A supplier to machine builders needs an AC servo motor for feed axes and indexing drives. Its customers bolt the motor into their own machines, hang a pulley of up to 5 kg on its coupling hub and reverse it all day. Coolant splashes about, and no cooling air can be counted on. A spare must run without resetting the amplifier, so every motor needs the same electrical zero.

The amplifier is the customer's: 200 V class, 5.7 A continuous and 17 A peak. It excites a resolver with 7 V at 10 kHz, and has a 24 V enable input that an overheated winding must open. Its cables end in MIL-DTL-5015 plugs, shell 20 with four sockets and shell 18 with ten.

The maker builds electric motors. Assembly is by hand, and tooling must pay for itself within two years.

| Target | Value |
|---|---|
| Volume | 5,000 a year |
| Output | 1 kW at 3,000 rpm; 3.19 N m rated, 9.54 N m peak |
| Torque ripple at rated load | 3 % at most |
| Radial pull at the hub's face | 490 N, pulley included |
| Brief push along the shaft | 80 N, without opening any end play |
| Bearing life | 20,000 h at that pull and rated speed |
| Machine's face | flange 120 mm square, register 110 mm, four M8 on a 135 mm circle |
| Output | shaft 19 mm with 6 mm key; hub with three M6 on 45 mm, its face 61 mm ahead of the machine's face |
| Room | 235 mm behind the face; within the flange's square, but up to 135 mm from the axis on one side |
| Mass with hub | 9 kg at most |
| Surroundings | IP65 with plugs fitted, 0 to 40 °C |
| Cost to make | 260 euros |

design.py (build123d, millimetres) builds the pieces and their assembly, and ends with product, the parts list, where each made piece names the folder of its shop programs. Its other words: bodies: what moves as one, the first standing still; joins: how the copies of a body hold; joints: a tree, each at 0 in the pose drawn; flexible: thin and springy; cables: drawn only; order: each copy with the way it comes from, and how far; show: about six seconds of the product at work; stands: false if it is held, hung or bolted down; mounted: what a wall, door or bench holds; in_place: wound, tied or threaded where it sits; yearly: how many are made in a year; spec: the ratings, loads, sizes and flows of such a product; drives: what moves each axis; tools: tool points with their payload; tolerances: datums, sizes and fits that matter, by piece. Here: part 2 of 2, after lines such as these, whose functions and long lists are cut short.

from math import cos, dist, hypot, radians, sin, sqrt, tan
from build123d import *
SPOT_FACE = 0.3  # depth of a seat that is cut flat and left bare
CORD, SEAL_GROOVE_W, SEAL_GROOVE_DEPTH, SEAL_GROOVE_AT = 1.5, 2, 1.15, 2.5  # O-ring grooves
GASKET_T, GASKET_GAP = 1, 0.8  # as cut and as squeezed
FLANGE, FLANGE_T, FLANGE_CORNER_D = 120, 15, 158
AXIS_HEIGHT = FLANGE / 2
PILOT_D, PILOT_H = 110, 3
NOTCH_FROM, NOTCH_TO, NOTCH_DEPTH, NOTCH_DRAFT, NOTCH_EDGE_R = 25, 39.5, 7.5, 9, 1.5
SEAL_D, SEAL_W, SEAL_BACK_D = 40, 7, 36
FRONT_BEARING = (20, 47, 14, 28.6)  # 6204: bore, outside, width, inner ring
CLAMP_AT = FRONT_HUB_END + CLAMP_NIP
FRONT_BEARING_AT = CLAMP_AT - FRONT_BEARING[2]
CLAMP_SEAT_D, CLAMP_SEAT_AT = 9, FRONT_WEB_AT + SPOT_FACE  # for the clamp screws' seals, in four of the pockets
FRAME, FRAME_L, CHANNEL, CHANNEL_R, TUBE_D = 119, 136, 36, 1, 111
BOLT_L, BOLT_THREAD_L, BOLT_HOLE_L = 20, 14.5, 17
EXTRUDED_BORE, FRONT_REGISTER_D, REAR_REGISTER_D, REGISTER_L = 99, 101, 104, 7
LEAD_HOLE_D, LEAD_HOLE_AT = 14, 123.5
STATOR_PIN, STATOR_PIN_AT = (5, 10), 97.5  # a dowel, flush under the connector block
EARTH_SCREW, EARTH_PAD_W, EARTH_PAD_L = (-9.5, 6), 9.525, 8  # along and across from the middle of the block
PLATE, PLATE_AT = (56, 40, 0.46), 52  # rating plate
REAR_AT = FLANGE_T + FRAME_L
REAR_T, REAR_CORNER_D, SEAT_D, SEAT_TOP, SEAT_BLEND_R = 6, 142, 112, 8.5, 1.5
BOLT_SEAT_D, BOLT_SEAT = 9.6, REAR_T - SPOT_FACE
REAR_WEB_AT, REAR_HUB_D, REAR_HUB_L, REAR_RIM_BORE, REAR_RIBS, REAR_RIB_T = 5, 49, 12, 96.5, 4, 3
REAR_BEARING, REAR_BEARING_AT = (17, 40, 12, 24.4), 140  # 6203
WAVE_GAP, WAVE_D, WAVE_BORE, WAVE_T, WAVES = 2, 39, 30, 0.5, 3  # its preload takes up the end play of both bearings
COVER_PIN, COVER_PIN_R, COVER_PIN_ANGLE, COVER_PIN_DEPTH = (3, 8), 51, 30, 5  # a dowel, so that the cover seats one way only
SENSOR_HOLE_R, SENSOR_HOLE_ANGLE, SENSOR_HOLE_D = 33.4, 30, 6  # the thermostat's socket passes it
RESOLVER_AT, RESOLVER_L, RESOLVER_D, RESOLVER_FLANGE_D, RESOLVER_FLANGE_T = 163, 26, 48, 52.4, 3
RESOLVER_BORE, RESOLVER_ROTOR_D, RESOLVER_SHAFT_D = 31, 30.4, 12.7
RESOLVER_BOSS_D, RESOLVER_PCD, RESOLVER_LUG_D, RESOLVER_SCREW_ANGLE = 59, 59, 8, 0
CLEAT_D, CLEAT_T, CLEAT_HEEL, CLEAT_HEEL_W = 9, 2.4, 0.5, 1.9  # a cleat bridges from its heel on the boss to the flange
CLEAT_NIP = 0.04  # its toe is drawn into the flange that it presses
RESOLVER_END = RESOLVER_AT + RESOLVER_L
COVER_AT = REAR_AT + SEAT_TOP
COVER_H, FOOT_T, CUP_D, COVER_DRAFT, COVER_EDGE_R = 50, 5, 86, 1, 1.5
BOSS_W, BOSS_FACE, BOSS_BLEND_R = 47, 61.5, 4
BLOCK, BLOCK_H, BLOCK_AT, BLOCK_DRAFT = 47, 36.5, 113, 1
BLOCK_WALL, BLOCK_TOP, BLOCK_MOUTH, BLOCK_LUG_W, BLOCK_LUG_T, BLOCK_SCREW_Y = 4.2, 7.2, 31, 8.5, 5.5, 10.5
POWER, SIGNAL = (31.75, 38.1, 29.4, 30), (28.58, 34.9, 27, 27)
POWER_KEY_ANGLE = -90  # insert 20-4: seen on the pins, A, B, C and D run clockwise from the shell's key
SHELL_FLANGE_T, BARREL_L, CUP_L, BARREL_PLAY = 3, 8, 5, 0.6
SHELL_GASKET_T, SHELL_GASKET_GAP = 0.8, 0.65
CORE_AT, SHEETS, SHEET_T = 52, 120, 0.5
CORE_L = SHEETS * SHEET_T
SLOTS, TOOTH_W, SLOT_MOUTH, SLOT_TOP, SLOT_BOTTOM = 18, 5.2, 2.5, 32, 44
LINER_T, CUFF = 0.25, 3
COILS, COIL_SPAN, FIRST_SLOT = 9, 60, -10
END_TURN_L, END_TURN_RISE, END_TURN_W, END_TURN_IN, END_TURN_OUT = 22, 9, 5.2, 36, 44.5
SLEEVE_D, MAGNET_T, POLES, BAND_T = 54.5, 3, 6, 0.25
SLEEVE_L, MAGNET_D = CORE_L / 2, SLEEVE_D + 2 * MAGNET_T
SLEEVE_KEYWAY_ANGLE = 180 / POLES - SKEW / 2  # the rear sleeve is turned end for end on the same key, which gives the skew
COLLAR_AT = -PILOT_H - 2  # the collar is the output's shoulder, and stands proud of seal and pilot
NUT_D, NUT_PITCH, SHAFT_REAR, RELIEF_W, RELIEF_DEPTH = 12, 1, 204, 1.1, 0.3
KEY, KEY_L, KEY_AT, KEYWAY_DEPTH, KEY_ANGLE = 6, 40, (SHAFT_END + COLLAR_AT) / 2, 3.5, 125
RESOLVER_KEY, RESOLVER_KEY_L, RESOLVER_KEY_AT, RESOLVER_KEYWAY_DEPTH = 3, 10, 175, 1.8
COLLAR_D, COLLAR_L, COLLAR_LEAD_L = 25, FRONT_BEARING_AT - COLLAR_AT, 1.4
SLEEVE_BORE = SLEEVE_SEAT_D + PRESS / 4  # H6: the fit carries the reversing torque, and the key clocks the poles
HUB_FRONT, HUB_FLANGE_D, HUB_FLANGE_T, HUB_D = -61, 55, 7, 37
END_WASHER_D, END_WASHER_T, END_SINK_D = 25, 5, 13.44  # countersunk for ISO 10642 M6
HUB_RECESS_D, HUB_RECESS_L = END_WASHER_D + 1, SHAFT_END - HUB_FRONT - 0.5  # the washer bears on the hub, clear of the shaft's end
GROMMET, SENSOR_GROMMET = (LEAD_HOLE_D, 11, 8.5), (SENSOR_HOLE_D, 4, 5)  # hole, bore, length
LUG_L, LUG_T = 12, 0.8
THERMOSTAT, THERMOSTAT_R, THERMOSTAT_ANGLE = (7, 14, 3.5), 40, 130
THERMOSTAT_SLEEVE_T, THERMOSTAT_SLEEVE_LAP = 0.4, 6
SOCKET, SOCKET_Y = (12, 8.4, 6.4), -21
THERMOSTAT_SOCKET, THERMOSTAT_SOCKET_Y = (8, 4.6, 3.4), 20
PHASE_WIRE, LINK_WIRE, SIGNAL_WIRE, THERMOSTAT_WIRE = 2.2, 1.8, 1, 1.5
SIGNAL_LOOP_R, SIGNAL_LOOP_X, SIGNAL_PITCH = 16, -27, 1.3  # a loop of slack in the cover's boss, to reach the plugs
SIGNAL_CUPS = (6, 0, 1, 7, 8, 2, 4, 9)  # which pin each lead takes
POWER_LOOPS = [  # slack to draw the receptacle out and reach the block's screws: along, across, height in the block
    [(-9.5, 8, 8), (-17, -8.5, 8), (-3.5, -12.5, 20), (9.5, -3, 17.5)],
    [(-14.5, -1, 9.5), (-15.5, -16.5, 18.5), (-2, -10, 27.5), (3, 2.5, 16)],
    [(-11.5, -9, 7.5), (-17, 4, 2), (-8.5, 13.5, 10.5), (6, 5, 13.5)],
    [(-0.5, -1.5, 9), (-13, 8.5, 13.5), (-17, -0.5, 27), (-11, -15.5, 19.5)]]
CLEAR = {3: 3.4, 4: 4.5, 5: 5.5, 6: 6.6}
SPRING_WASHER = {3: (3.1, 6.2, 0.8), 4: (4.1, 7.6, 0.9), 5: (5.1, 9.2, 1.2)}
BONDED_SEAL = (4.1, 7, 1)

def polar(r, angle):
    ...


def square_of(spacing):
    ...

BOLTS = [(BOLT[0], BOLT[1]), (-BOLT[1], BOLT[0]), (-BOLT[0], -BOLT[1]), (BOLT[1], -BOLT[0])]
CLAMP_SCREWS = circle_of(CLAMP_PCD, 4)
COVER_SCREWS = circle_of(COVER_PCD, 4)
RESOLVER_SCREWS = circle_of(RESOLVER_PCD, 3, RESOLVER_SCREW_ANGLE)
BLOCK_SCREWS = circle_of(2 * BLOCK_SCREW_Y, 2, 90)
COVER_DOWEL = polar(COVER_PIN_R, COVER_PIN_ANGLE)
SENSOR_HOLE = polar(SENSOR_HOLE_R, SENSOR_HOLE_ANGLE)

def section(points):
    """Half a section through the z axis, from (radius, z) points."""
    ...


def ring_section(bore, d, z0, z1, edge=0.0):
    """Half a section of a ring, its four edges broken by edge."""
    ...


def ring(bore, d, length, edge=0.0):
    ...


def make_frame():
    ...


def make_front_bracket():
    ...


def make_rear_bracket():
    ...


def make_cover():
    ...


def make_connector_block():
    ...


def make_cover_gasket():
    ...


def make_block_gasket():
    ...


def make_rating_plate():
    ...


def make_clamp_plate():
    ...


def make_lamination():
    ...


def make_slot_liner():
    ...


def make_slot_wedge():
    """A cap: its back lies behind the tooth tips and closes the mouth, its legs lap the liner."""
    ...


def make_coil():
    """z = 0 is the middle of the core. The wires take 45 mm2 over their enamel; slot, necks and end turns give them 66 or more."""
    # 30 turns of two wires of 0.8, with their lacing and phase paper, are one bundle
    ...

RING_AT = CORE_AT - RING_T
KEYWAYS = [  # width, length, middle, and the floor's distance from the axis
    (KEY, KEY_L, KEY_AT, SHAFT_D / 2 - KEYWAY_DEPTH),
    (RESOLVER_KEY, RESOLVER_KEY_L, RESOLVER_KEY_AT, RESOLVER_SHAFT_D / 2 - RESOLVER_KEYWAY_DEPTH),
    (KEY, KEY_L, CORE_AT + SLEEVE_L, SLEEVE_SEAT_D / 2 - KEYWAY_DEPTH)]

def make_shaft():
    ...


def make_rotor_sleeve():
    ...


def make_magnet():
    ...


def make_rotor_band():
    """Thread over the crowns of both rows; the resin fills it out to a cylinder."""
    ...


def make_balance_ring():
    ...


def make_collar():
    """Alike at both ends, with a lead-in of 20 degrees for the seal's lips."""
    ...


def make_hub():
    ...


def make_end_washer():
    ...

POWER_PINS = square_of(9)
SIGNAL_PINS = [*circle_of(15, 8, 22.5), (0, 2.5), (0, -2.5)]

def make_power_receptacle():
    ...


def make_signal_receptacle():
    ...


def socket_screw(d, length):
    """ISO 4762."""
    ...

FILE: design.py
def pan_screw(d, length):
    """ISO 7045."""
    head, height = {3: (5.6, 2.4), 4: (8, 3.1)}[d]
    with BuildPart() as screw:
        revolve(section([(0, -length), (0.38 * d, -length), (d / 2, 0.12 * d - length), (d / 2, 0), (head / 2, 0), (head / 2, height), (0, height)]), Axis.Z)
        fillet(screw.edges().group_by(Axis.Z)[-1], 0.55 * height)
        with BuildSketch(Plane.XY.offset(height)):
            Rectangle(0.5 * head, 0.2 * d)
            Rectangle(0.2 * d, 0.5 * head)
        extrude(amount=-0.6 * height, mode=Mode.SUBTRACT)
    return screw.part


def make_end_screw():
    """ISO 10642 M6 x 16; z = 0 is the top of its head."""
    head = END_SINK_D / 2
    with BuildPart() as screw:
        revolve(section([(0, -16), (2.4, -16), (3, -15.4), (3, 3 - head), (head, 0), (0, 0)]), Axis.Z)
        with BuildSketch():
            RegularPolygon(2, 6, major_radius=False)
        extrude(amount=-2.5, mode=Mode.SUBTRACT)
    return screw.part


def dowel(d, length):
    """ISO 2338."""
    with BuildPart() as pin:
        Cylinder(d / 2, length, align=(Align.CENTER, Align.CENTER, Align.MIN))
        chamfer(pin.edges().filter_by(GeomType.CIRCLE), d / 10)
    return pin.part


def make_resolver_cleat():
    """A synchro clamp, with its heel on +x."""
    with BuildPart() as cleat:
        revolve(ring_section(3.2, CLEAT_D, CLEAT_NIP - CLEAT_HEEL, CLEAT_T), Axis.Z)
        with Locations((CLEAT_D / 2 - CLEAT_HEEL_W, 0)):
            Box(CLEAT_D, CLEAT_D, CLEAT_T, align=(Align.MAX, Align.CENTER, Align.MAX), mode=Mode.SUBTRACT)
    return cleat.part


def make_resolver_nut():
    """ISO 10511 M12 x 1, with its nylon insert."""
    with BuildPart() as nut:
        with BuildSketch():
            RegularPolygon(9, 6, major_radius=False)
        extrude(amount=14.4)
        revolve(section([(NUT_D / 2, 0), (9, 0), (10.4, 1.1), (10.4, 9.7), (9, 10.8), (8.45, 10.8), (8.45, 13.1), (7.2, 14.4), (NUT_D / 2, 14.4)]),
                Axis.Z, mode=Mode.INTERSECT)
    return nut.part


def parallel_key(width, length):
    """DIN 6885 A."""
    with BuildPart() as key:
        with BuildSketch():
            SlotOverall(length, width)
        extrude(amount=width)
        chamfer(key.edges().filter_by(Plane.XY), 0.25)
    return key.part


def bearing_rings(bearing):
    """The inner ring with its raceway, and the outer ring."""
    bore, d, width, shoulder = bearing
    ball = 0.14 * (d - bore)
    row = shoulder / 2 + ball - 0.7
    with BuildPart() as inner:
        revolve(ring_section(bore, shoulder, 0, width), Axis.Z)
        with Locations((0, 0, width / 2)):
            Torus(row, ball + 0.03, mode=Mode.SUBTRACT)
    with BuildPart() as outer:
        revolve(ring_section(shoulder + 0.6, d, 0, width, 0.3), Axis.Z)
        with Locations((0, 0, width / 2)):
            Torus(row, ball)
    return inner.part, outer.part


def make_shaft_seal():
    """DIN 3760 AS 25 x 40 x 7: the back and the dust lip at z = 0, the sprung lip toward +z; both lips are drawn free."""
    r, lip = SEAL_D / 2, COLLAR_D / 2
    with BuildPart() as seal:
        revolve(section([(lip - 0.1, 0), (r - 0.4, 0), (r, 0.6), (r, SEAL_W), (r - 1.6, SEAL_W), (r - 1.6, 1.6), (lip + 2.2, 1.6), (lip + 1.8, 3.4),
                         (lip + 2.8, 4), (lip + 2.8, 5.8), (lip + 0.8, 5.8), (lip - 0.2, 4.8), (lip + 0.8, 2.8), (lip + 1, 1.3), (lip - 0.1, 0.4)]), Axis.Z)
    return seal.part


def o_ring(bore):
    with BuildPart() as part:
        Torus((bore + CORD) / 2, CORD / 2)
    return part.part


def make_wave_washer():
    """Three waves, drawn 0.2 higher than the gap that it is pressed into."""
    swing = (WAVE_GAP + 0.2 - WAVE_T) / 2
    rims = [Edge.make_spline([(*polar(d / 2, a), (WAVE_GAP - WAVE_T) / 2 + swing * cos(radians(WAVES * a))) for a in range(0, 360, 15)], periodic=True)
            for d in (WAVE_BORE, WAVE_D)]
    with BuildPart() as spring:
        add(Solid.extrude(Face.make_surface_from_curves(*rims), (0, 0, WAVE_T)))
    return spring.part


def make_resolver_stator():
    with BuildPart() as stator:
        revolve(ring_section(RESOLVER_BORE, RESOLVER_FLANGE_D, 0, RESOLVER_FLANGE_T, 0.2), Axis.Z)
        revolve(ring_section(RESOLVER_BORE, RESOLVER_D, RESOLVER_FLANGE_T - 1, RESOLVER_L, 0.2), Axis.Z)
    return stator.part


def make_resolver_rotor():
    """A keyed sleeve with the rotor stack and the rotary transformer."""
    with BuildPart() as rotor:
        revolve(ring_section(RESOLVER_SHAFT_D, 19, 0, RESOLVER_L, 0.2), Axis.Z)
        for z0, z1 in ((3, 12), (16, 24)):
            revolve(ring_section(18, RESOLVER_ROTOR_D, z0, z1), Axis.Z)
        Box(KEYWAYS[1][3] + RESOLVER_KEY + 0.2, RESOLVER_KEY + 0.02, RESOLVER_L, align=(Align.MIN, Align.CENTER, Align.MIN), mode=Mode.SUBTRACT)
    return rotor.part


def grommet(hole_d, bore_d, length):
    r, bore = hole_d / 2, bore_d / 2
    with BuildPart() as part:
        revolve(section([(bore, -length), (r - 0.3, -length), (r + 0.1, 1 - length), (r + 0.1, 0), (r + 1.3, 0), (r + 1.3, 1.5), (bore, 1.5)]), Axis.Z)
    return part.part


def shell_gasket(shell):
    _, flange, spacing, barrel = shell
    with BuildPart() as sheet:
        with BuildSketch():
            RectangleRounded(flange, flange, 4)
            Circle((barrel + BARREL_PLAY) / 2, mode=Mode.SUBTRACT)
            with Locations(*square_of(spacing)):
                Circle(CLEAR[3] / 2, mode=Mode.SUBTRACT)
        extrude(amount=SHELL_GASKET_T)
    return sheet.part


def make_earth_lug():
    with BuildPart() as lug:
        with BuildSketch():
            Circle(4)
            Rectangle(LUG_L - 4, 3.4, align=(Align.MIN, Align.CENTER))
            Circle(4.3 / 2, mode=Mode.SUBTRACT)
        extrude(amount=LUG_T)
        with Locations(Pos(LUG_L - 2.5, 0, 1.9) * Rot(Y=90)):
            Cylinder(1.9, 5)
    return lug.part


def capsule(grown, length):
    """The thermostat's outline grown all round, from its closed end on +y."""
    width, body_l, height = THERMOSTAT
    with BuildPart() as body:
        with BuildSketch(Plane.XZ.offset(-body_l / 2 - grown)):
            with Locations((0, THERMOSTAT_SLEEVE_T + height / 2)):
                RectangleRounded(width + 2 * grown, height + 2 * grown, 1.2 + grown)
        extrude(amount=length + grown)
    return body.part


def make_thermostat():
    return capsule(0, THERMOSTAT[1])


def make_thermostat_sleeve():
    """Closed at one end; at the other it runs on over the leads."""
    length = THERMOSTAT[1] + THERMOSTAT_SLEEVE_LAP
    with BuildPart() as sleeve:
        add(capsule(THERMOSTAT_SLEEVE_T, length))
        add(capsule(0, length), mode=Mode.SUBTRACT)
    return sleeve.part


def socket(length, width, height):
    """A keyed shroud that opens toward -x."""
    with BuildPart() as shroud:
        Box(length, width, height, align=(Align.MIN, Align.CENTER, Align.MIN))
        with Locations((0, 0, height / 2)):
            Box(length, width - 1.4, height - 1.4, mode=Mode.SUBTRACT)
        with Locations((0, 0, height - 0.5)):
            Box(length, width / 4 + 0.2, 1, mode=Mode.SUBTRACT)
    return shroud.part


def plug(length, width, height):
    with BuildPart() as body:
        with Locations((0, 0, height / 2)):
            Box(length, width - 1.4, height - 1.4)
        with Locations((0, 0, height - 0.5)):
            Box(length, width / 4, 1)
    return body.part


MOTOR = Location((0, 0, AXIS_HEIGHT), (90, 0, 0))


def at(station, point=(0, 0), turn=0):
    """On the motor's axis or beside it, z to the rear."""
    return MOTOR * Pos(*point, station) * Rot(Z=turn)


def forward(station, point=(0, 0)):
    """The same, z to the front."""
    return at(station, point) * Rot(X=180)


def sideways(station, distance, point=(0, 0)):
    """On the connector side, z outward and x to the rear."""
    return MOTOR * Pos(-distance, 0, station) * Rot(Y=-90) * Pos(*point)


def in_keyway(keyway):
    """On its floor, z outward and x to the front."""
    _, _, middle, floor = keyway
    return at(middle, turn=KEY_ANGLE) * Pos(floor, 0) * Rot(Y=90)


BLOCK_FOOT = FRAME / 2
POWER_FACE = BLOCK_FOOT + BLOCK_H + SHELL_GASKET_GAP
SIGNAL_FACE, SIGNAL_AT = BOSS_FACE + SHELL_GASKET_GAP, COVER_AT + COVER_H / 2

CORE_END = CORE_AT + CORE_L
COIL_END = CORE_END + END_TURN_L
SLOT_ANGLES = [FIRST_SLOT + 360 / SLOTS * k for k in range(SLOTS)]
MAGNET_ROWS = [(CORE_AT, KEY_ANGLE - SLEEVE_KEYWAY_ANGLE), (CORE_AT + SLEEVE_L, KEY_ANGLE + SLEEVE_KEYWAY_ANGLE)]
EARTH_FACE, LUG_ANGLE = BLOCK_FOOT - SPOT_FACE, -90
THERMOSTAT_PLACE = at(COIL_END, polar(THERMOSTAT_R, THERMOSTAT_ANGLE), THERMOSTAT_ANGLE)
CLEAT_AT = RESOLVER_AT + RESOLVER_FLANGE_T - CLEAT_NIP
WASHER_T = {d: thickness for d, (_, _, thickness) in SPRING_WASHER.items()}
O_RING_MIDDLE = SEAL_GROOVE_AT + SEAL_GROOVE_W / 2
GASKET_SINK, SHELL_GASKET_SINK = (GASKET_T - GASKET_GAP) / 2, (SHELL_GASKET_T - SHELL_GASKET_GAP) / 2

if __name__ == "__main__":
    lamination, liner, wedge, coil = make_lamination(), make_slot_liner(), make_slot_wedge(), make_coil()
    sleeve, magnet, balance_ring = make_rotor_sleeve(), make_magnet(), make_balance_ring()
    front_inner, front_outer = bearing_rings(FRONT_BEARING)
    rear_inner, rear_outer = bearing_rings(REAR_BEARING)
    m3_washer, m4_washer, m5_washer = (ring(*SPRING_WASHER[d]) for d in (3, 4, 5))
    bonded_seal, key = ring(*BONDED_SEAL), parallel_key(KEY, KEY_L)
    bracket_screw, clamp_screw, cover_screw = socket_screw(5, BOLT_L), socket_screw(4, 16), pan_screw(4, 12)
    block_screw, shell_screw, resolver_screw, cleat = socket_screw(4, 12), pan_screw(3, 8), socket_screw(3, 8), make_resolver_cleat()
    assembly = Compound(children=[
        at(FLANGE_T) * make_frame(),  # Frame-1
        at(0) * make_front_bracket(),  # Front bracket-1
        at(REAR_AT) * make_rear_bracket(),  # Rear bracket-1
        at(COVER_AT) * make_cover(),  # Cover-1
        sideways(BLOCK_AT, BLOCK_FOOT) * make_connector_block(),  # Connector block-1
        sideways(PLATE_AT, FRAME / 2) * make_rating_plate(),  # Rating plate-1
        *[at(CORE_AT + SHEET_T * k) * lamination for k in range(SHEETS)],  # Lamination
        *[at(CORE_AT - CUFF, turn=a) * liner for a in SLOT_ANGLES],  # Slot liner
        *[at(CORE_AT - CUFF, turn=a) * wedge for a in SLOT_ANGLES],  # Slot wedge
        *[at(CORE_AT + CORE_L / 2, turn=a) * coil for a in SLOT_ANGLES[::2]],  # Coil
        THERMOSTAT_PLACE * make_thermostat(),  # Thermostat-1
        THERMOSTAT_PLACE * make_thermostat_sleeve(),  # Thermostat sleeve-1
        at(0, turn=KEY_ANGLE) * make_shaft(),  # Shaft-1
        in_keyway(KEYWAYS[2]) * key,  # Sleeve key-1
        at(CORE_AT, turn=MAGNET_ROWS[0][1]) * sleeve,  # Rotor sleeve-1
        at(CORE_END, turn=MAGNET_ROWS[1][1]) * Rot(X=180) * sleeve,  # Rotor sleeve-2
        *[at(station, turn=turn + 360 / POLES * k) * magnet for station, turn in MAGNET_ROWS for k in range(POLES)],  # Magnet
        at(CORE_AT, turn=KEY_ANGLE) * make_rotor_band(),  # Rotor band-1
        *[at(station) * balance_ring for station in (RING_AT, CORE_END)],  # Balance ring
        at(COLLAR_AT) * make_collar(),  # Collar-1
        at(FRONT_BEARING_AT) * front_inner,  # Front bearing inner ring-1
        at(FRONT_BEARING_AT) * front_outer,  # Front bearing outer ring-1
        at(REAR_BEARING_AT) * rear_inner,  # Rear bearing inner ring-1
        at(REAR_BEARING_AT) * rear_outer,  # Rear bearing outer ring-1
        at(CLAMP_AT) * make_clamp_plate(),  # Clamp plate-1
        *[forward(CLAMP_SEAT_AT, p) * bonded_seal for p in CLAMP_SCREWS],  # Clamp washer
        *[forward(CLAMP_SEAT_AT - BONDED_SEAL[2], p) * clamp_screw for p in CLAMP_SCREWS],  # Clamp screw
        at(REAR_BEARING_AT + REAR_BEARING[2]) * make_wave_washer(),  # Wave washer-1
        forward(SEAL_W - PILOT_H) * make_shaft_seal(),  # Shaft seal-1
        at(FLANGE_T + O_RING_MIDDLE) * o_ring(FRONT_REGISTER_D - 2 * CORD),  # Front O-ring-1
        at(REAR_AT - O_RING_MIDDLE) * o_ring(REAR_REGISTER_D - 2 * CORD),  # Rear O-ring-1
        *[at(REAR_AT + BOLT_SEAT, p) * m5_washer for p in BOLTS],  # Bracket washer
        *[forward(NOTCH_DEPTH, p) * m5_washer for p in BOLTS],  # Bracket washer
        *[at(REAR_AT + BOLT_SEAT + WASHER_T[5], p) * bracket_screw for p in BOLTS],  # Bracket screw
        *[forward(NOTCH_DEPTH - WASHER_T[5], p) * bracket_screw for p in BOLTS],  # Bracket screw
        sideways(BLOCK_AT, EARTH_FACE, EARTH_SCREW) * Rot(Z=LUG_ANGLE) * make_earth_lug(),  # Earth lug-1
        sideways(BLOCK_AT, EARTH_FACE + LUG_T, EARTH_SCREW) * m4_washer,  # Earth washer-1
        sideways(BLOCK_AT, EARTH_FACE + LUG_T + WASHER_T[4], EARTH_SCREW) * pan_screw(4, 8),  # Earth screw-1
        at(RESOLVER_AT) * make_resolver_stator(),  # Resolver stator-1
        at(RESOLVER_AT, turn=KEY_ANGLE) * make_resolver_rotor(),  # Resolver rotor-1
        at(RESOLVER_END) * make_resolver_nut(),  # Resolver nut-1
        *[at(CLEAT_AT, p, RESOLVER_SCREW_ANGLE + 120 * k) * cleat for k, p in enumerate(RESOLVER_SCREWS)],  # Resolver cleat
        *[at(CLEAT_AT + CLEAT_T, p) * m3_washer for p in RESOLVER_SCREWS],  # Resolver washer
        *[at(CLEAT_AT + CLEAT_T + WASHER_T[3], p) * resolver_screw for p in RESOLVER_SCREWS],  # Resolver screw
        at(RESOLVER_END, (0, SOCKET_Y)) * socket(*SOCKET),  # Sensor socket-1
        at(RESOLVER_END, (0, SOCKET_Y)) * plug(*SOCKET),  # Sensor plug-1
        at(RESOLVER_END, (0, THERMOSTAT_SOCKET_Y)) * socket(*THERMOSTAT_SOCKET),  # Thermostat socket-1
        at(RESOLVER_END, (0, THERMOSTAT_SOCKET_Y)) * plug(*THERMOSTAT_SOCKET),  # Thermostat plug-1
        at(COVER_AT - COVER_PIN_DEPTH, COVER_DOWEL) * dowel(*COVER_PIN),  # Cover pin-1
        at(REAR_AT + SEAT_TOP - GASKET_SINK) * make_cover_gasket(),  # Cover gasket-1
        *[at(COVER_AT + FOOT_T, p) * m4_washer for p in COVER_SCREWS],  # Cover washer
        *[at(COVER_AT + FOOT_T + WASHER_T[4], p) * cover_screw for p in COVER_SCREWS],  # Cover screw
        sideways(STATOR_PIN_AT, FRAME / 2 - STATOR_PIN[1]) * dowel(*STATOR_PIN),  # Stator pin-1
        sideways(LEAD_HOLE_AT, FRAME / 2) * grommet(*GROMMET),  # Grommet-1
        forward(REAR_AT + REAR_WEB_AT, SENSOR_HOLE) * grommet(*SENSOR_GROMMET),  # Sensor grommet-1
        sideways(BLOCK_AT, FRAME / 2 - GASKET_SINK) * make_block_gasket(),  # Block gasket-1
        *[sideways(BLOCK_AT, BLOCK_FOOT + BLOCK_LUG_T, p) * m4_washer for p in BLOCK_SCREWS],  # Block washer
        *[sideways(BLOCK_AT, BLOCK_FOOT + BLOCK_LUG_T + WASHER_T[4], p) * block_screw for p in BLOCK_SCREWS],  # Block screw
        sideways(BLOCK_AT, BLOCK_FOOT + BLOCK_H - SHELL_GASKET_SINK) * shell_gasket(POWER),  # Power gasket-1
        sideways(BLOCK_AT, POWER_FACE) * Rot(Z=POWER_KEY_ANGLE) * make_power_receptacle(),  # Power receptacle-1
        *[sideways(BLOCK_AT, POWER_FACE + SHELL_FLANGE_T, p) * m3_washer for p in square_of(POWER[2])],  # Receptacle washer
        *[sideways(BLOCK_AT, POWER_FACE + SHELL_FLANGE_T + WASHER_T[3], p) * shell_screw for p in square_of(POWER[2])],  # Receptacle screw
        sideways(SIGNAL_AT, BOSS_FACE - SHELL_GASKET_SINK) * shell_gasket(SIGNAL),  # Signal gasket-1
        sideways(SIGNAL_AT, SIGNAL_FACE) * make_signal_receptacle(),  # Signal receptacle-1
        *[sideways(SIGNAL_AT, SIGNAL_FACE + SHELL_FLANGE_T, p) * m3_washer for p in square_of(SIGNAL[2])],  # Receptacle washer
        *[sideways(SIGNAL_AT, SIGNAL_FACE + SHELL_FLANGE_T + WASHER_T[3], p) * shell_screw for p in square_of(SIGNAL[2])],  # Receptacle screw
        in_keyway(KEYWAYS[0]) * key,  # Key-1
        in_keyway(KEYWAYS[1]) * parallel_key(RESOLVER_KEY, RESOLVER_KEY_L),  # Resolver key-1
        at(HUB_FRONT, turn=KEY_ANGLE) * make_hub(),  # Hub-1
        forward(HUB_FRONT + HUB_RECESS_L) * make_end_washer(),  # End washer-1
        forward(HUB_FRONT + HUB_RECESS_L - END_WASHER_T) * make_end_screw(),  # End screw-1
    ])


# ---------------------------------------------------------------- wiring
# Power: the amplifier gives three phases of the 200 V class, 5.7 A rated and 17 A peak, on pins A, B and C of the power
#   receptacle; the fuses and the overload trip are the amplifier's. Leads of 1.5 mm2 reach the first coil of U, V and W in turn;
#   links join each phase's three coils, which end in a star. With the magnets at 100 C these currents give 3.45 and 10.1 N m
#   in the air gap, of which iron, seal and bearings take 0.2; the cold motor makes 118 V between lines at 3000 rpm.
# Earth: the lead from pin D ends on a lug of its own on the frame's bare pad, inside the block. The block's plated screws bear on
#   its bare lugs and run in the frame's bare threads; the receptacle's screws carry the earth on to its shell.
# Resolver: the amplifier excites R1-R2 with 7 V at 10 kHz, 50 mA, and reads S1-S3 and S2-S4: six leads of 0.25 mm2, through a
#   keyed plug to the signal receptacle.
# Thermostat: it opens at 120 C, under the 130 C that the slot liners bear, and breaks the amplifier's 24 V, 10 mA enable input,
#   which cuts the drive. Its sleeve and its two double-insulated leads of 0.25 mm2 are reinforced insulation from the winding;
#   they reach the signal receptacle through a keyed plug of their own.
# There is no brake; the stop button is the machine's.

def lead(d, colour, *way):
    """A lead through ((x, y, station), direction) in the motor's coordinates."""
    return {"d": d, "finish": f"{colour} plastic", "through": [
        ["housing", [round(x, 2), round(-z, 2), round(y + AXIS_HEIGHT, 2)], [round(u, 3), round(-w, 3), round(v, 3)]] for (x, y, z), (u, v, w) in way]}


def around(r, angle, station, rise=0.0, way=1):
    """A point of a lead that runs round the axis."""
    return (*polar(r, angle), station), (*polar(way, angle + 90), rise)


def head_radius(angle):
    return END_TURN_OUT + (END_TURN_IN - END_TURN_OUT) * (angle - FIRST_SLOT) / COIL_SPAN


def power_lead(colour, pin, end, *further):
    """From a solder cup, round a loop in the block, to end and further."""
    along, across = POWER_PINS[pin]
    cup = (BARREL_L + CUP_L - POWER_FACE, across, BLOCK_AT + along)
    points = [cup, *[(-BLOCK_FOOT - height, y, BLOCK_AT + z) for z, y, height in POWER_LOOPS[pin]], end[0]]
    loop = [(point, tuple((Vector(after) - Vector(before)).normalized())) for before, point, after in zip(points, points[1:], points[2:])]
    return lead(PHASE_WIRE, colour, (cup, (1, 0, 0)), *loop, end, *further)


def gate(across, along):
    """A phase lead's place in the grommet."""
    return (2 - BLOCK_FOOT, across, LEAD_HOLE_AT + along), (1, 0, 0)


def link(colour, first, last, r):
    """From the end turn of one coil, over its neighbours, to that of another."""
    steps, lane = max(round((last - first) / 30), 2), COIL_END + LINK_WIRE + 1
    middle = [around(r, first + (last - first) * k / steps, lane) for k in range(1, steps)]
    return lead(LINK_WIRE, colour, around(r, first, COIL_END, 0.4), *middle, around(r, last, COIL_END, -0.4))


def contact(k, end):
    """Contacts 0 to 5 are the resolver's, 6 and 7 the thermostat's; end is 1 behind the socket and -0.5 behind the plug."""
    if k < 6:
        return end * SOCKET[0], SOCKET_Y - 2 * (k % 3 - 1), RESOLVER_END + SOCKET[2] / 2 + 2 * (k // 3 - 0.5)
    return end * THERMOSTAT_SOCKET[0], THERMOSTAT_SOCKET_Y + 1.6 * (k - 6.5), RESOLVER_END + THERMOSTAT_SOCKET[2] / 2


def thermostat_lead(k):
    """Out of its sleeve, clear of the links, through the grommet, and beside the resolver to its socket."""
    side = 1.6 * (k - 6.5)
    root = Vector(THERMOSTAT_R + side, -THERMOSTAT[1] / 2, COIL_END + THERMOSTAT_SLEEVE_T + THERMOSTAT[2] / 2).rotate(Axis.Z, THERMOSTAT_ANGLE)
    along = Vector(0, -1, 0).rotate(Axis.Z, THERMOSTAT_ANGLE)
    hole = polar(SENSOR_HOLE_R + side, SENSOR_HOLE_ANGLE)
    return lead(THERMOSTAT_WIRE, SIGNAL_COLOURS[k], (root, along), (root + along * THERMOSTAT_SLEEVE_LAP, along), around(37 + side, 70, COIL_END + 8, 0.2, -1),
                ((*hole, REAR_AT + 2), REARWARD), ((*hole, RESOLVER_END - 8), REARWARD), (contact(k, 1), INWARD))


def signal_lead(k, along, across):
    """From its plug, round the inside of the boss in a lane of its own, to a solder cup."""
    x, first = SIGNAL_LOOP_X - SIGNAL_PITCH * (k % 6), 180 if k < 6 else 45
    turn = [(polar(SIGNAL_LOOP_R, angle), polar(1, angle + 90)) for angle in (first, first + 60, first + 120)]
    loop = [((x, y, SIGNAL_AT + z), (0, *way)) for (y, z), way in turn]
    return lead(SIGNAL_WIRE, SIGNAL_COLOURS[k], (contact(k, -0.5), INWARD), *loop, ((BARREL_L + CUP_L - SIGNAL_FACE, across, SIGNAL_AT + along), INWARD))


INWARD, REARWARD = (-1, 0, 0), (0, 0, 1)
PHASES = [("red", 220), ("white", 180), ("black", 140)]  # U, V, W and the middle of each one's first coil
SIGNAL_COLOURS = ["red", "black", "yellow", "blue", "orange", "white", "grey", "grey"]  # S1, S3, S2, S4, R1, R2, thermostat

cables = [
    power_lead("red", 2, gate(-2.5, -1.5), ((*polar(47.7, 186), LEAD_HOLE_AT - 1.5), (1, -0.5, 0))),
    power_lead("white", 1, gate(1.5, -1.5), ((*polar(43.2, 177), LEAD_HOLE_AT - 1), (1, 0, 0))),
    power_lead("black", 0, gate(1, 2), ((*polar(47, 175.5), COIL_END - 3), (0.45, 0.3, 1)), ((*polar(42, 168), COIL_END + 2), (1, 0.9, 0.1)),
               ((*polar(37.4, 153), COIL_END), (0.6, 1, -0.5))),
    power_lead("green", 3, ((-EARTH_FACE - 1.9, EARTH_SCREW[1] - LUG_L, BLOCK_AT + EARTH_SCREW[0]), (0, 1, 0))),
    *[link(colour, middle + 120 * k + shift, middle + 120 * (k + 1) + shift, head_radius(20 + shift))
      for (colour, middle), shift in zip(PHASES, (-16, 0, 16)) for k in range(2)],
    link("grey", 20, 60, head_radius(20)), link("grey", 62, 96, head_radius(20)),
    *[lead(SIGNAL_WIRE, SIGNAL_COLOURS[k], ((*polar(21, 30 - 5 * k), RESOLVER_END), REARWARD),
           ((22, -3 - k, RESOLVER_END + 9), (0.2, -1, 0)), (contact(k, 1), INWARD)) for k in range(6)],
    thermostat_lead(6), thermostat_lead(7),
    *[signal_lead(k, *SIGNAL_PINS[pin]) for k, pin in enumerate(SIGNAL_CUPS)],
]


# ---------------------------------------------------------------- product

def copies(piece, last, first=1):
    return [f"{piece}-{k}" for k in range(first, last + 1)]


def put(names, way, travel):
    return {"put": [names] if isinstance(names, str) else names, "from": way, "travel": travel}

def made(name, material, finish, **more):
    return {name: {"folder": name.lower().replace(" ", "_"), "material": material, "finish": finish, **more}}


FROM_FRONT, FROM_REAR, FROM_SIDE = [0, 1, 0], [0, -1, 0], [-1, 0, 0]
PAINT, BLACK = "#505358 paint", "blackened steel"
OLIVE = "#999e8c paint"
LAMINATIONS, MAGNETS = copies("Lamination", SHEETS), copies("Magnet", 2 * POLES)
RESOLVER = "brushless resolver size 21, one speed, 7 V 10 kHz"
CONNECTOR, THERMOSTAT_CONNECTOR = "wire-to-wire connector 6-way, 2 mm pitch, keyed, 3 A", "wire-to-wire connector 2-way, miniature, keyed, 1 A"


def spring_washer(name, d, finish=BLACK):
    return {name: {"bought": f"spring washer DIN 127 M{d}, captive", "material": "steel", "finish": finish}}


def screw_down(name, last, way, travel, first=1):
    return [put(copies(f"{name} washer", last, first), way, travel), put(copies(f"{name} screw", last, first), way, travel + 20)]


def outward(angle):
    x, z = polar(1, angle)
    return [round(x, 4), 0, round(z, 4)]


product = {
    "name": "AC servo motor 1 kW",
    "yearly": 5000,
    "pieces": {
        **made("Frame", "aluminium 6063-T6", PAINT),
        **made("Front bracket", "aluminium A380", PAINT),
        **made("Rear bracket", "aluminium A380", PAINT),
        **made("Cover", "aluminium A380", PAINT),
        **made("Connector block", "aluminium A380", PAINT),
        **made("Rating plate", "aluminium 5052-H32", "aluminium"),
        **made("Lamination", "electrical steel M400-50A", "steel"),
        **made("Slot liner", "PET", "#efe9d8 plastic"),
        **made("Slot wedge", "PET", "#efe9d8 plastic"),
        **made("Shaft", "steel C45", "steel"),
        **made("Rotor sleeve", "sintered steel", "steel"),
        **made("Balance ring", "brass C360", "brass"),
        **made("Collar", "bearing steel 100Cr6", "steel"),
        **made("Clamp plate", "structural steel S355", "zinc steel"),
        **made("Cover gasket", "rubber NBR", "black rubber"),
        **made("Block gasket", "rubber NBR", "black rubber"),
        **made("Hub", "free-cutting steel 11SMnPb30", "zinc steel"),
        **made("End washer", "free-cutting steel 11SMnPb30", "zinc steel"),
        "Coil": {"bought": "enamelled copper wire 0.8 mm class F, 30 turns of two", "material": "copper", "finish": "copper", "grams": 72},
        "Thermostat": {"bought": "bimetal thermostat 120 C, normally closed, 250 V 2.5 A, double-insulated leads", "finish": "white plastic", "grams": 2},
        "Thermostat sleeve": {"bought": "insulating shrink cap, polyester and aramid, three layers, 4 kV", "material": "PET", "finish": "#efe9d8 plastic"},
        "Magnet": {"bought": "NdFeB arc magnet N35SH R27.3 x 3 x 30, 55 degrees, crown R23, oriented parallel", "finish": "nickel", "grams": 16},
        "Rotor band": {"bought": "aramid banding thread in epoxy", "finish": "#c9a63c plastic", "grams": 10},
        "Front bearing inner ring": {"bought": "BEARING 6204"},
        "Front bearing outer ring": {"bought": "BEARING 6204"},
        "Rear bearing inner ring": {"bought": "BEARING 6203"},
        "Rear bearing outer ring": {"bought": "BEARING 6203"},
        "Wave washer": {"bought": "wave washer 30 x 39 x 0.5 for a 40 mm bearing, free height 3.5", "material": "spring steel", "finish": BLACK, "grams": 2, "flexible": True},
        "Shaft seal": {"bought": "radial shaft seal DIN 3760 AS 25 x 40 x 7 NBR, two lips, stainless spring", "material": "rubber NBR", "finish": "black rubber", "grams": 8},
        "Front O-ring": {"bought": "ORING 98x1.5", "material": "rubber NBR"},
        "Rear O-ring": {"bought": "ORING 101x1.5", "material": "rubber NBR"},
        "Resolver stator": {"bought": RESOLVER, "finish": "stainless steel", "grams": 170},
        "Resolver rotor": {"bought": RESOLVER, "finish": "steel", "grams": 80},
        "Resolver key": {"bought": "parallel key DIN 6885 A 3 x 3 x 10", "material": "steel C45", "finish": "steel"},
        "Resolver nut": {"bought": "ISO10511 M12x1"},
        "Resolver cleat": {"bought": "synchro clamp for M3, 9 across", "material": "stainless steel 303", "finish": "stainless steel"},
        "Resolver screw": {"bought": "ISO4762 M3x8", "finish": BLACK},
        "Sensor socket": {"bought": CONNECTOR, "material": "PA6", "finish": "white plastic", "grams": 1},
        "Sensor plug": {"bought": CONNECTOR, "material": "PA6", "finish": "white plastic", "grams": 1},
        "Thermostat socket": {"bought": THERMOSTAT_CONNECTOR, "material": "PA6", "finish": "white plastic"},
        "Thermostat plug": {"bought": THERMOSTAT_CONNECTOR, "material": "PA6", "finish": "white plastic"},
        "Power receptacle": {"bought": "receptacle MS3102A 20-4P, 4 pins, 23 A 500 V", "finish": OLIVE, "grams": 45},
        "Signal receptacle": {"bought": "receptacle MS3102A 18-1P, 10 pins, 13 A", "finish": OLIVE, "grams": 35},
        "Power gasket": {"bought": "receptacle gasket, shell size 20", "material": "rubber CR", "finish": "black rubber"},
        "Signal gasket": {"bought": "receptacle gasket, shell size 18", "material": "rubber CR", "finish": "black rubber"},
        "Grommet": {"bought": "push-in rubber grommet 11 x 14", "material": "rubber NBR", "finish": "black rubber"},
        "Sensor grommet": {"bought": "push-in rubber grommet 4 x 6", "material": "rubber NBR", "finish": "black rubber"},
        "Earth lug": {"bought": "ring terminal M4 for 1.5 mm2", "material": "copper", "finish": "tin", "grams": 1},
        "Earth screw": {"bought": "ISO7045 M4x8"},
        "Bracket screw": {"bought": "ISO4762 M5x20", "finish": BLACK},
        "Clamp screw": {"bought": "ISO4762 M4x16", "finish": BLACK},
        "Clamp washer": {"bought": "bonded seal M4, 7 x 1, steel with a nitrile lip, captive", "material": "steel", "finish": "zinc steel"},
        "Cover screw": {"bought": "ISO7045 M4x12", "finish": BLACK},
        "Block screw": {"bought": "ISO4762 M4x12", "finish": "zinc steel"},
        "Receptacle screw": {"bought": "ISO7045 M3x8"},
        "Stator pin": {"bought": "ISO2338 5x10"},
        "Cover pin": {"bought": "ISO2338 3x8", "finish": "stainless steel"},
        **spring_washer("Bracket washer", 5), **spring_washer("Cover washer", 4), **spring_washer("Resolver washer", 3),
        **spring_washer("Earth washer", 4, "zinc steel"), **spring_washer("Block washer", 4, "zinc steel"), **spring_washer("Receptacle washer", 3, "zinc steel"),
        "Key": {"bought": "parallel key DIN 6885 A 6 x 6 x 40", "material": "steel C45", "finish": "steel"},
        "Sleeve key": {"bought": "parallel key DIN 6885 A 6 x 6 x 40", "material": "steel C45", "finish": "steel"},
        "End screw": {"bought": "ISO10642 M6x16", "finish": BLACK},
    },
    "bodies": {
        "housing": ["Frame-1"],
        "rotor": ["Shaft-1", *copies("Rotor sleeve", 2), *MAGNETS, "Rotor band-1", *copies("Balance ring", 2), "Collar-1", "Front bearing inner ring-1",
                  "Rear bearing inner ring-1", "Resolver rotor-1", "Resolver key-1", "Resolver nut-1", "Sleeve key-1", "Key-1", "Hub-1",
                  "End washer-1", "End screw-1"],
    },
    "joins": [
        # Three TIG seams in the notches hold the stack
        *[[a, b, "weld"] for a, b in zip(LAMINATIONS, LAMINATIONS[1:])],
        # The frame is shrunk on at 180 C, not pressed
        *[[name, "Frame-1", "press"] for name in LAMINATIONS],
        # The impregnating varnish bonds liners, coils, wedges and thermostat; each liner sticks to all sheets, not only the first
        *[[name, LAMINATIONS[0], "glue"] for name in copies("Slot liner", SLOTS)],
        *[[f"Coil-{k + 1}", f"{piece}-{(2 * k + side) % SLOTS + 1}", "glue"] for k in range(COILS) for side in (0, 3) for piece in ("Slot liner", "Slot wedge")],
        ["Thermostat-1", "Thermostat sleeve-1", "glue"], ["Thermostat sleeve-1", "Coil-4", "glue"],
        # Sleeves, rings and hub are warmed and slid on, not pressed
        *[[name, "Shaft-1", "press"] for name in [*copies("Rotor sleeve", 2), *copies("Balance ring", 2), "Collar-1", "Hub-1",
                                                  "Front bearing inner ring-1", "Rear bearing inner ring-1"]],
        *[[name, f"Rotor sleeve-{k // POLES + 1}", "glue"] for k, name in enumerate(MAGNETS)],
        *[["Rotor band-1", name, "glue"] for name in MAGNETS],
        ["Shaft seal-1", "Front bracket-1", "press"],
        ["Grommet-1", "Frame-1", "press"],
        ["Sensor grommet-1", "Rear bracket-1", "press"],
        ["Rating plate-1", "Frame-1", "glue"],
        ["Stator pin-1", "Frame-1", "press"], ["Cover pin-1", "Rear bracket-1", "press"],
        # A dab of silicone, which peels off, keeps each socket from shaking
        ["Sensor socket-1", "Resolver stator-1", "glue"], ["Thermostat socket-1", "Resolver stator-1", "glue"],
        # Thread locker, of the grade that a hex key undoes
        ["End screw-1", "Shaft-1", "glue"],
    ],
    "joints": [{"name": "shaft", "type": "hinge", "on": "housing", "moves": "rotor", "at": [0, 0, AXIS_HEIGHT], "axis": [0, 1, 0]}],
    "drives": [{"joint": "shaft", "by": ["Lamination-30", "Magnet-1"], "rated": 3.19, "peak": 9.54, "speed": 18000, "brake": False}],
    # A motor is rated by torque and shaft load, which stand under loads; the payload is a pulley on the hub
    "tools": [{"on": "Hub-1", "at": [0, -HUB_FRONT, AXIS_HEIGHT], "payload_kg": 5}],
    "stands": False, "mounted": ["Front bracket-1"],  # at work it is bolted to its machine by the flange
    "tolerances": {"Rotor sleeve": {"features": [{"at": [-SLEEVE_BORE / 2, 0, SLEEVE_L / 2], "size": "H6"}]}},
    "cables": cables,
    "order": [
        {"group": "thermostat", "steps": [{"put": ["Thermostat sleeve-1"]}, put("Thermostat-1", outward(THERMOSTAT_ANGLE - 90), 25)]},
        {"group": "stator", "steps": [
            {"put": [LAMINATIONS[0]]},
            *[put(name, FROM_REAR, 5) for name in LAMINATIONS[1:]],
            put(copies("Slot liner", SLOTS), FROM_REAR, 70),
            put(copies("Slot wedge", SLOTS), FROM_REAR, 70),
            *[{"put": [name], "in_place": "wound"} for name in copies("Coil", COILS)],
            put("@thermostat", FROM_REAR, 10)]},
        {"group": "rotor", "steps": [
            {"put": ["Shaft-1"]},
            put("Balance ring-1", FROM_REAR, 165), put("Sleeve key-1", outward(KEY_ANGLE), 15),
            put("Rotor sleeve-1", FROM_REAR, 160), put("Rotor sleeve-2", FROM_REAR, 130), put("Balance ring-2", FROM_REAR, 100),
            *[put(name, outward(MAGNET_ROWS[k // POLES][1] + 360 / POLES * k), 20) for k, name in enumerate(MAGNETS)],
            {"put": ["Rotor band-1"], "in_place": "wound"},  # then the rotor is balanced
            put("Clamp plate-1", FROM_FRONT, 85),
            put(["Front bearing inner ring-1", "Front bearing outer ring-1"], FROM_FRONT, 80),
            put("Collar-1", FROM_FRONT, 65),
            put(["Rear bearing inner ring-1", "Rear bearing outer ring-1"], FROM_REAR, 70),
            put("Front bracket-1", FROM_FRONT, 80),
            *screw_down("Clamp", 4, FROM_FRONT, 20),
            put("Front O-ring-1", FROM_REAR, 190)]},  # last, the poles are magnetised north and south in turn, clocked by the output keyway
        {"group": "rear end", "steps": [
            {"put": ["Rear bracket-1"]},
            put("Cover pin-1", FROM_REAR, 15), put("Rear O-ring-1", FROM_FRONT, 15), put("Wave washer-1", FROM_FRONT, 20),
            put("Sensor grommet-1", FROM_FRONT, 25)]},  # it rides on the thermostat's leads, and follows their socket into the hole
        {"put": ["Frame-1"]},
        put("Stator pin-1", FROM_SIDE, 15),  # it clocks the core, whose keyway slides over it
        put("@stator", FROM_REAR, 130),
        put("Grommet-1", FROM_SIDE, 15),
        put("@rear end", FROM_REAR, 20),
        *screw_down("Bracket", 4, FROM_REAR, 15),
        put("@rotor", FROM_FRONT, 195),
        *screw_down("Bracket", 8, FROM_FRONT, 15, 5),
        put("Shaft seal-1", FROM_FRONT, 65),  # back first, its sprung lip toward the load, with grease between its lips
        put("Resolver key-1", outward(KEY_ANGLE), 10),
        put(["Resolver stator-1", "Resolver rotor-1"], FROM_REAR, 45),  # its rotor goes on first and its stator after
        put("Resolver nut-1", FROM_REAR, 20),
        put(copies("Resolver cleat", 3), FROM_REAR, 40),
        # Phasing: keys and dowel give the commutation zero within a few degrees. Then 3 A of direct current from U to V lock the rotor,
        # the resolver's stator is turned until its sine reads zero and its cosine most, and only then are the cleats screwed down.
        *screw_down("Resolver", 3, FROM_REAR, 40),
        # The plugs hang on the signal receptacle's leads, pass the cover's opening and latch in from the side
        put(["Sensor socket-1", "Sensor plug-1"], FROM_REAR, 15), put(["Thermostat socket-1", "Thermostat plug-1"], FROM_REAR, 15),
        put("Cover gasket-1", FROM_REAR, 50),
        put("Cover-1", FROM_REAR, 50),  # the leads' slack is drawn out through the opening meanwhile, and fed back into the boss after
        *screw_down("Cover", 4, FROM_REAR, 50),
        put("Signal gasket-1", FROM_SIDE, 10), put("Signal receptacle-1", FROM_SIDE, 20), *screw_down("Receptacle", 8, FROM_SIDE, 20, 5),
        put("Earth lug-1", FROM_SIDE, 15), *screw_down("Earth", 1, FROM_SIDE, 15),
        put("Block gasket-1", FROM_SIDE, 10), put("Connector block-1", FROM_SIDE, 30), *screw_down("Block", 2, FROM_SIDE, 35),
        put("Power gasket-1", FROM_SIDE, 10), put("Power receptacle-1", FROM_SIDE, 20), *screw_down("Receptacle", 4, FROM_SIDE, 20),
        put("Rating plate-1", FROM_SIDE, 65),
        put("Key-1", outward(KEY_ANGLE), 15), put("Hub-1", FROM_FRONT, 55), put("End washer-1", FROM_FRONT, 10), put("End screw-1", FROM_FRONT, 20),
    ],
    "show": [{"move": {"shaft": 180}, "seconds": 1}, {"move": {"shaft": -90}, "seconds": 1.2}, {"move": {"shaft": 0}, "seconds": 0.8},
             {"move": {"shaft": 1440}, "seconds": 3, "steady": True}],
    "spec": {
        "grams": 7800,
        "volts": 200, "watts": 1000, "ip": 65,  # with sealed plugs on both receptacles
        "mates": [["Front bracket-1", "PCD 135"]],
        "loads": [{"joint": "shaft", "newton_metres": 9.54}, {"on": "Hub-1", "newtons": 490, "way": [0, 0, -1]}],
    },
}
